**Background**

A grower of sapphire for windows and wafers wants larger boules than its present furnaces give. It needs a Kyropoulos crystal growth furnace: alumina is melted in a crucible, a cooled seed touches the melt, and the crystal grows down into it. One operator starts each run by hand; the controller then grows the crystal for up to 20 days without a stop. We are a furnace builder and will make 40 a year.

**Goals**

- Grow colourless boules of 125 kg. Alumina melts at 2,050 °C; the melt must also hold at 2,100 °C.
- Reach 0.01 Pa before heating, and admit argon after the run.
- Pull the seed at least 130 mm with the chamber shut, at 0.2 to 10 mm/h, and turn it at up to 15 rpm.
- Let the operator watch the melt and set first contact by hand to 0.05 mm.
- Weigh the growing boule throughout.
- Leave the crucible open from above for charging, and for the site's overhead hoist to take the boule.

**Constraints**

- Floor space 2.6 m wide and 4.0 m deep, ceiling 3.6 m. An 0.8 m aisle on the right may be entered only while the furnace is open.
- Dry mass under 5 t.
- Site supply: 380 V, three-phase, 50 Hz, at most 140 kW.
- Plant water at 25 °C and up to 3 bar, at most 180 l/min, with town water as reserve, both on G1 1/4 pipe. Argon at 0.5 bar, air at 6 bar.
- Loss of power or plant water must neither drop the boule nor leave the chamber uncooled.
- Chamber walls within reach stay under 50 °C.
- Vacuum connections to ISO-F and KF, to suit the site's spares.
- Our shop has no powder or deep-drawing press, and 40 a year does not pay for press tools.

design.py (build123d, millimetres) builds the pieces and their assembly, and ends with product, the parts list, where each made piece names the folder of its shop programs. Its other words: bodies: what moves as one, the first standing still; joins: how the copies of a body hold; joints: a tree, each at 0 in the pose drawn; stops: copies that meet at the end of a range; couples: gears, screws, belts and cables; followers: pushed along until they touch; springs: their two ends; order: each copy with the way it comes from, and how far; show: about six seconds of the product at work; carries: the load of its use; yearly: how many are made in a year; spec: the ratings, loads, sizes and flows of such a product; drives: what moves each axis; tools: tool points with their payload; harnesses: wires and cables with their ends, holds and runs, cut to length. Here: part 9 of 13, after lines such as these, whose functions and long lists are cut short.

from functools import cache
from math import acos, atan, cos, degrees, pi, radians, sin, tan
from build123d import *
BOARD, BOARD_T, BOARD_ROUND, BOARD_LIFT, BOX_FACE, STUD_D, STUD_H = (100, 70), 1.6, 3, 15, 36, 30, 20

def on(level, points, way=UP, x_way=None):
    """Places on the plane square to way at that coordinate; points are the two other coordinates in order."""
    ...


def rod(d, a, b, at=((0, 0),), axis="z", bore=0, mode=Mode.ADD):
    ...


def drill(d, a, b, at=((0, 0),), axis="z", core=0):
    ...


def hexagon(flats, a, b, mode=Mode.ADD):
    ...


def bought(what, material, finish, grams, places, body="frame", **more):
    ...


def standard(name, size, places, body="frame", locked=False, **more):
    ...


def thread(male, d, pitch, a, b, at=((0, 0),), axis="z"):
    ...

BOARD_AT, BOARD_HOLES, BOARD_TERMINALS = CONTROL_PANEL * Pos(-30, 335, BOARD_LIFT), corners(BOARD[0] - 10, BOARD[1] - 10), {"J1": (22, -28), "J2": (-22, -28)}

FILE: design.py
@bought("hexagon standoff M3 x 15, male-female", "brass C360", "brass", 3, [BOARD_AT * p for p in on(-BOARD_LIFT, BOARD_HOLES)],
        threads=thread(True, 3, 0.5, 0, -6) + thread(False, 3, 0.5, BOARD_LIFT, BOARD_LIFT - 10))
def make_board_standoff():
    with BuildPart() as pillar:
        hexagon(5.5, 0, BOARD_LIFT)
        rod(3, -6, 0)
        drill(3, BOARD_LIFT - 10, BOARD_LIFT)
    return pillar.part


standard("Board screw", "ISO4762 M3x10", [BOARD_AT * p for p in on(BOARD_T, BOARD_HOLES)])
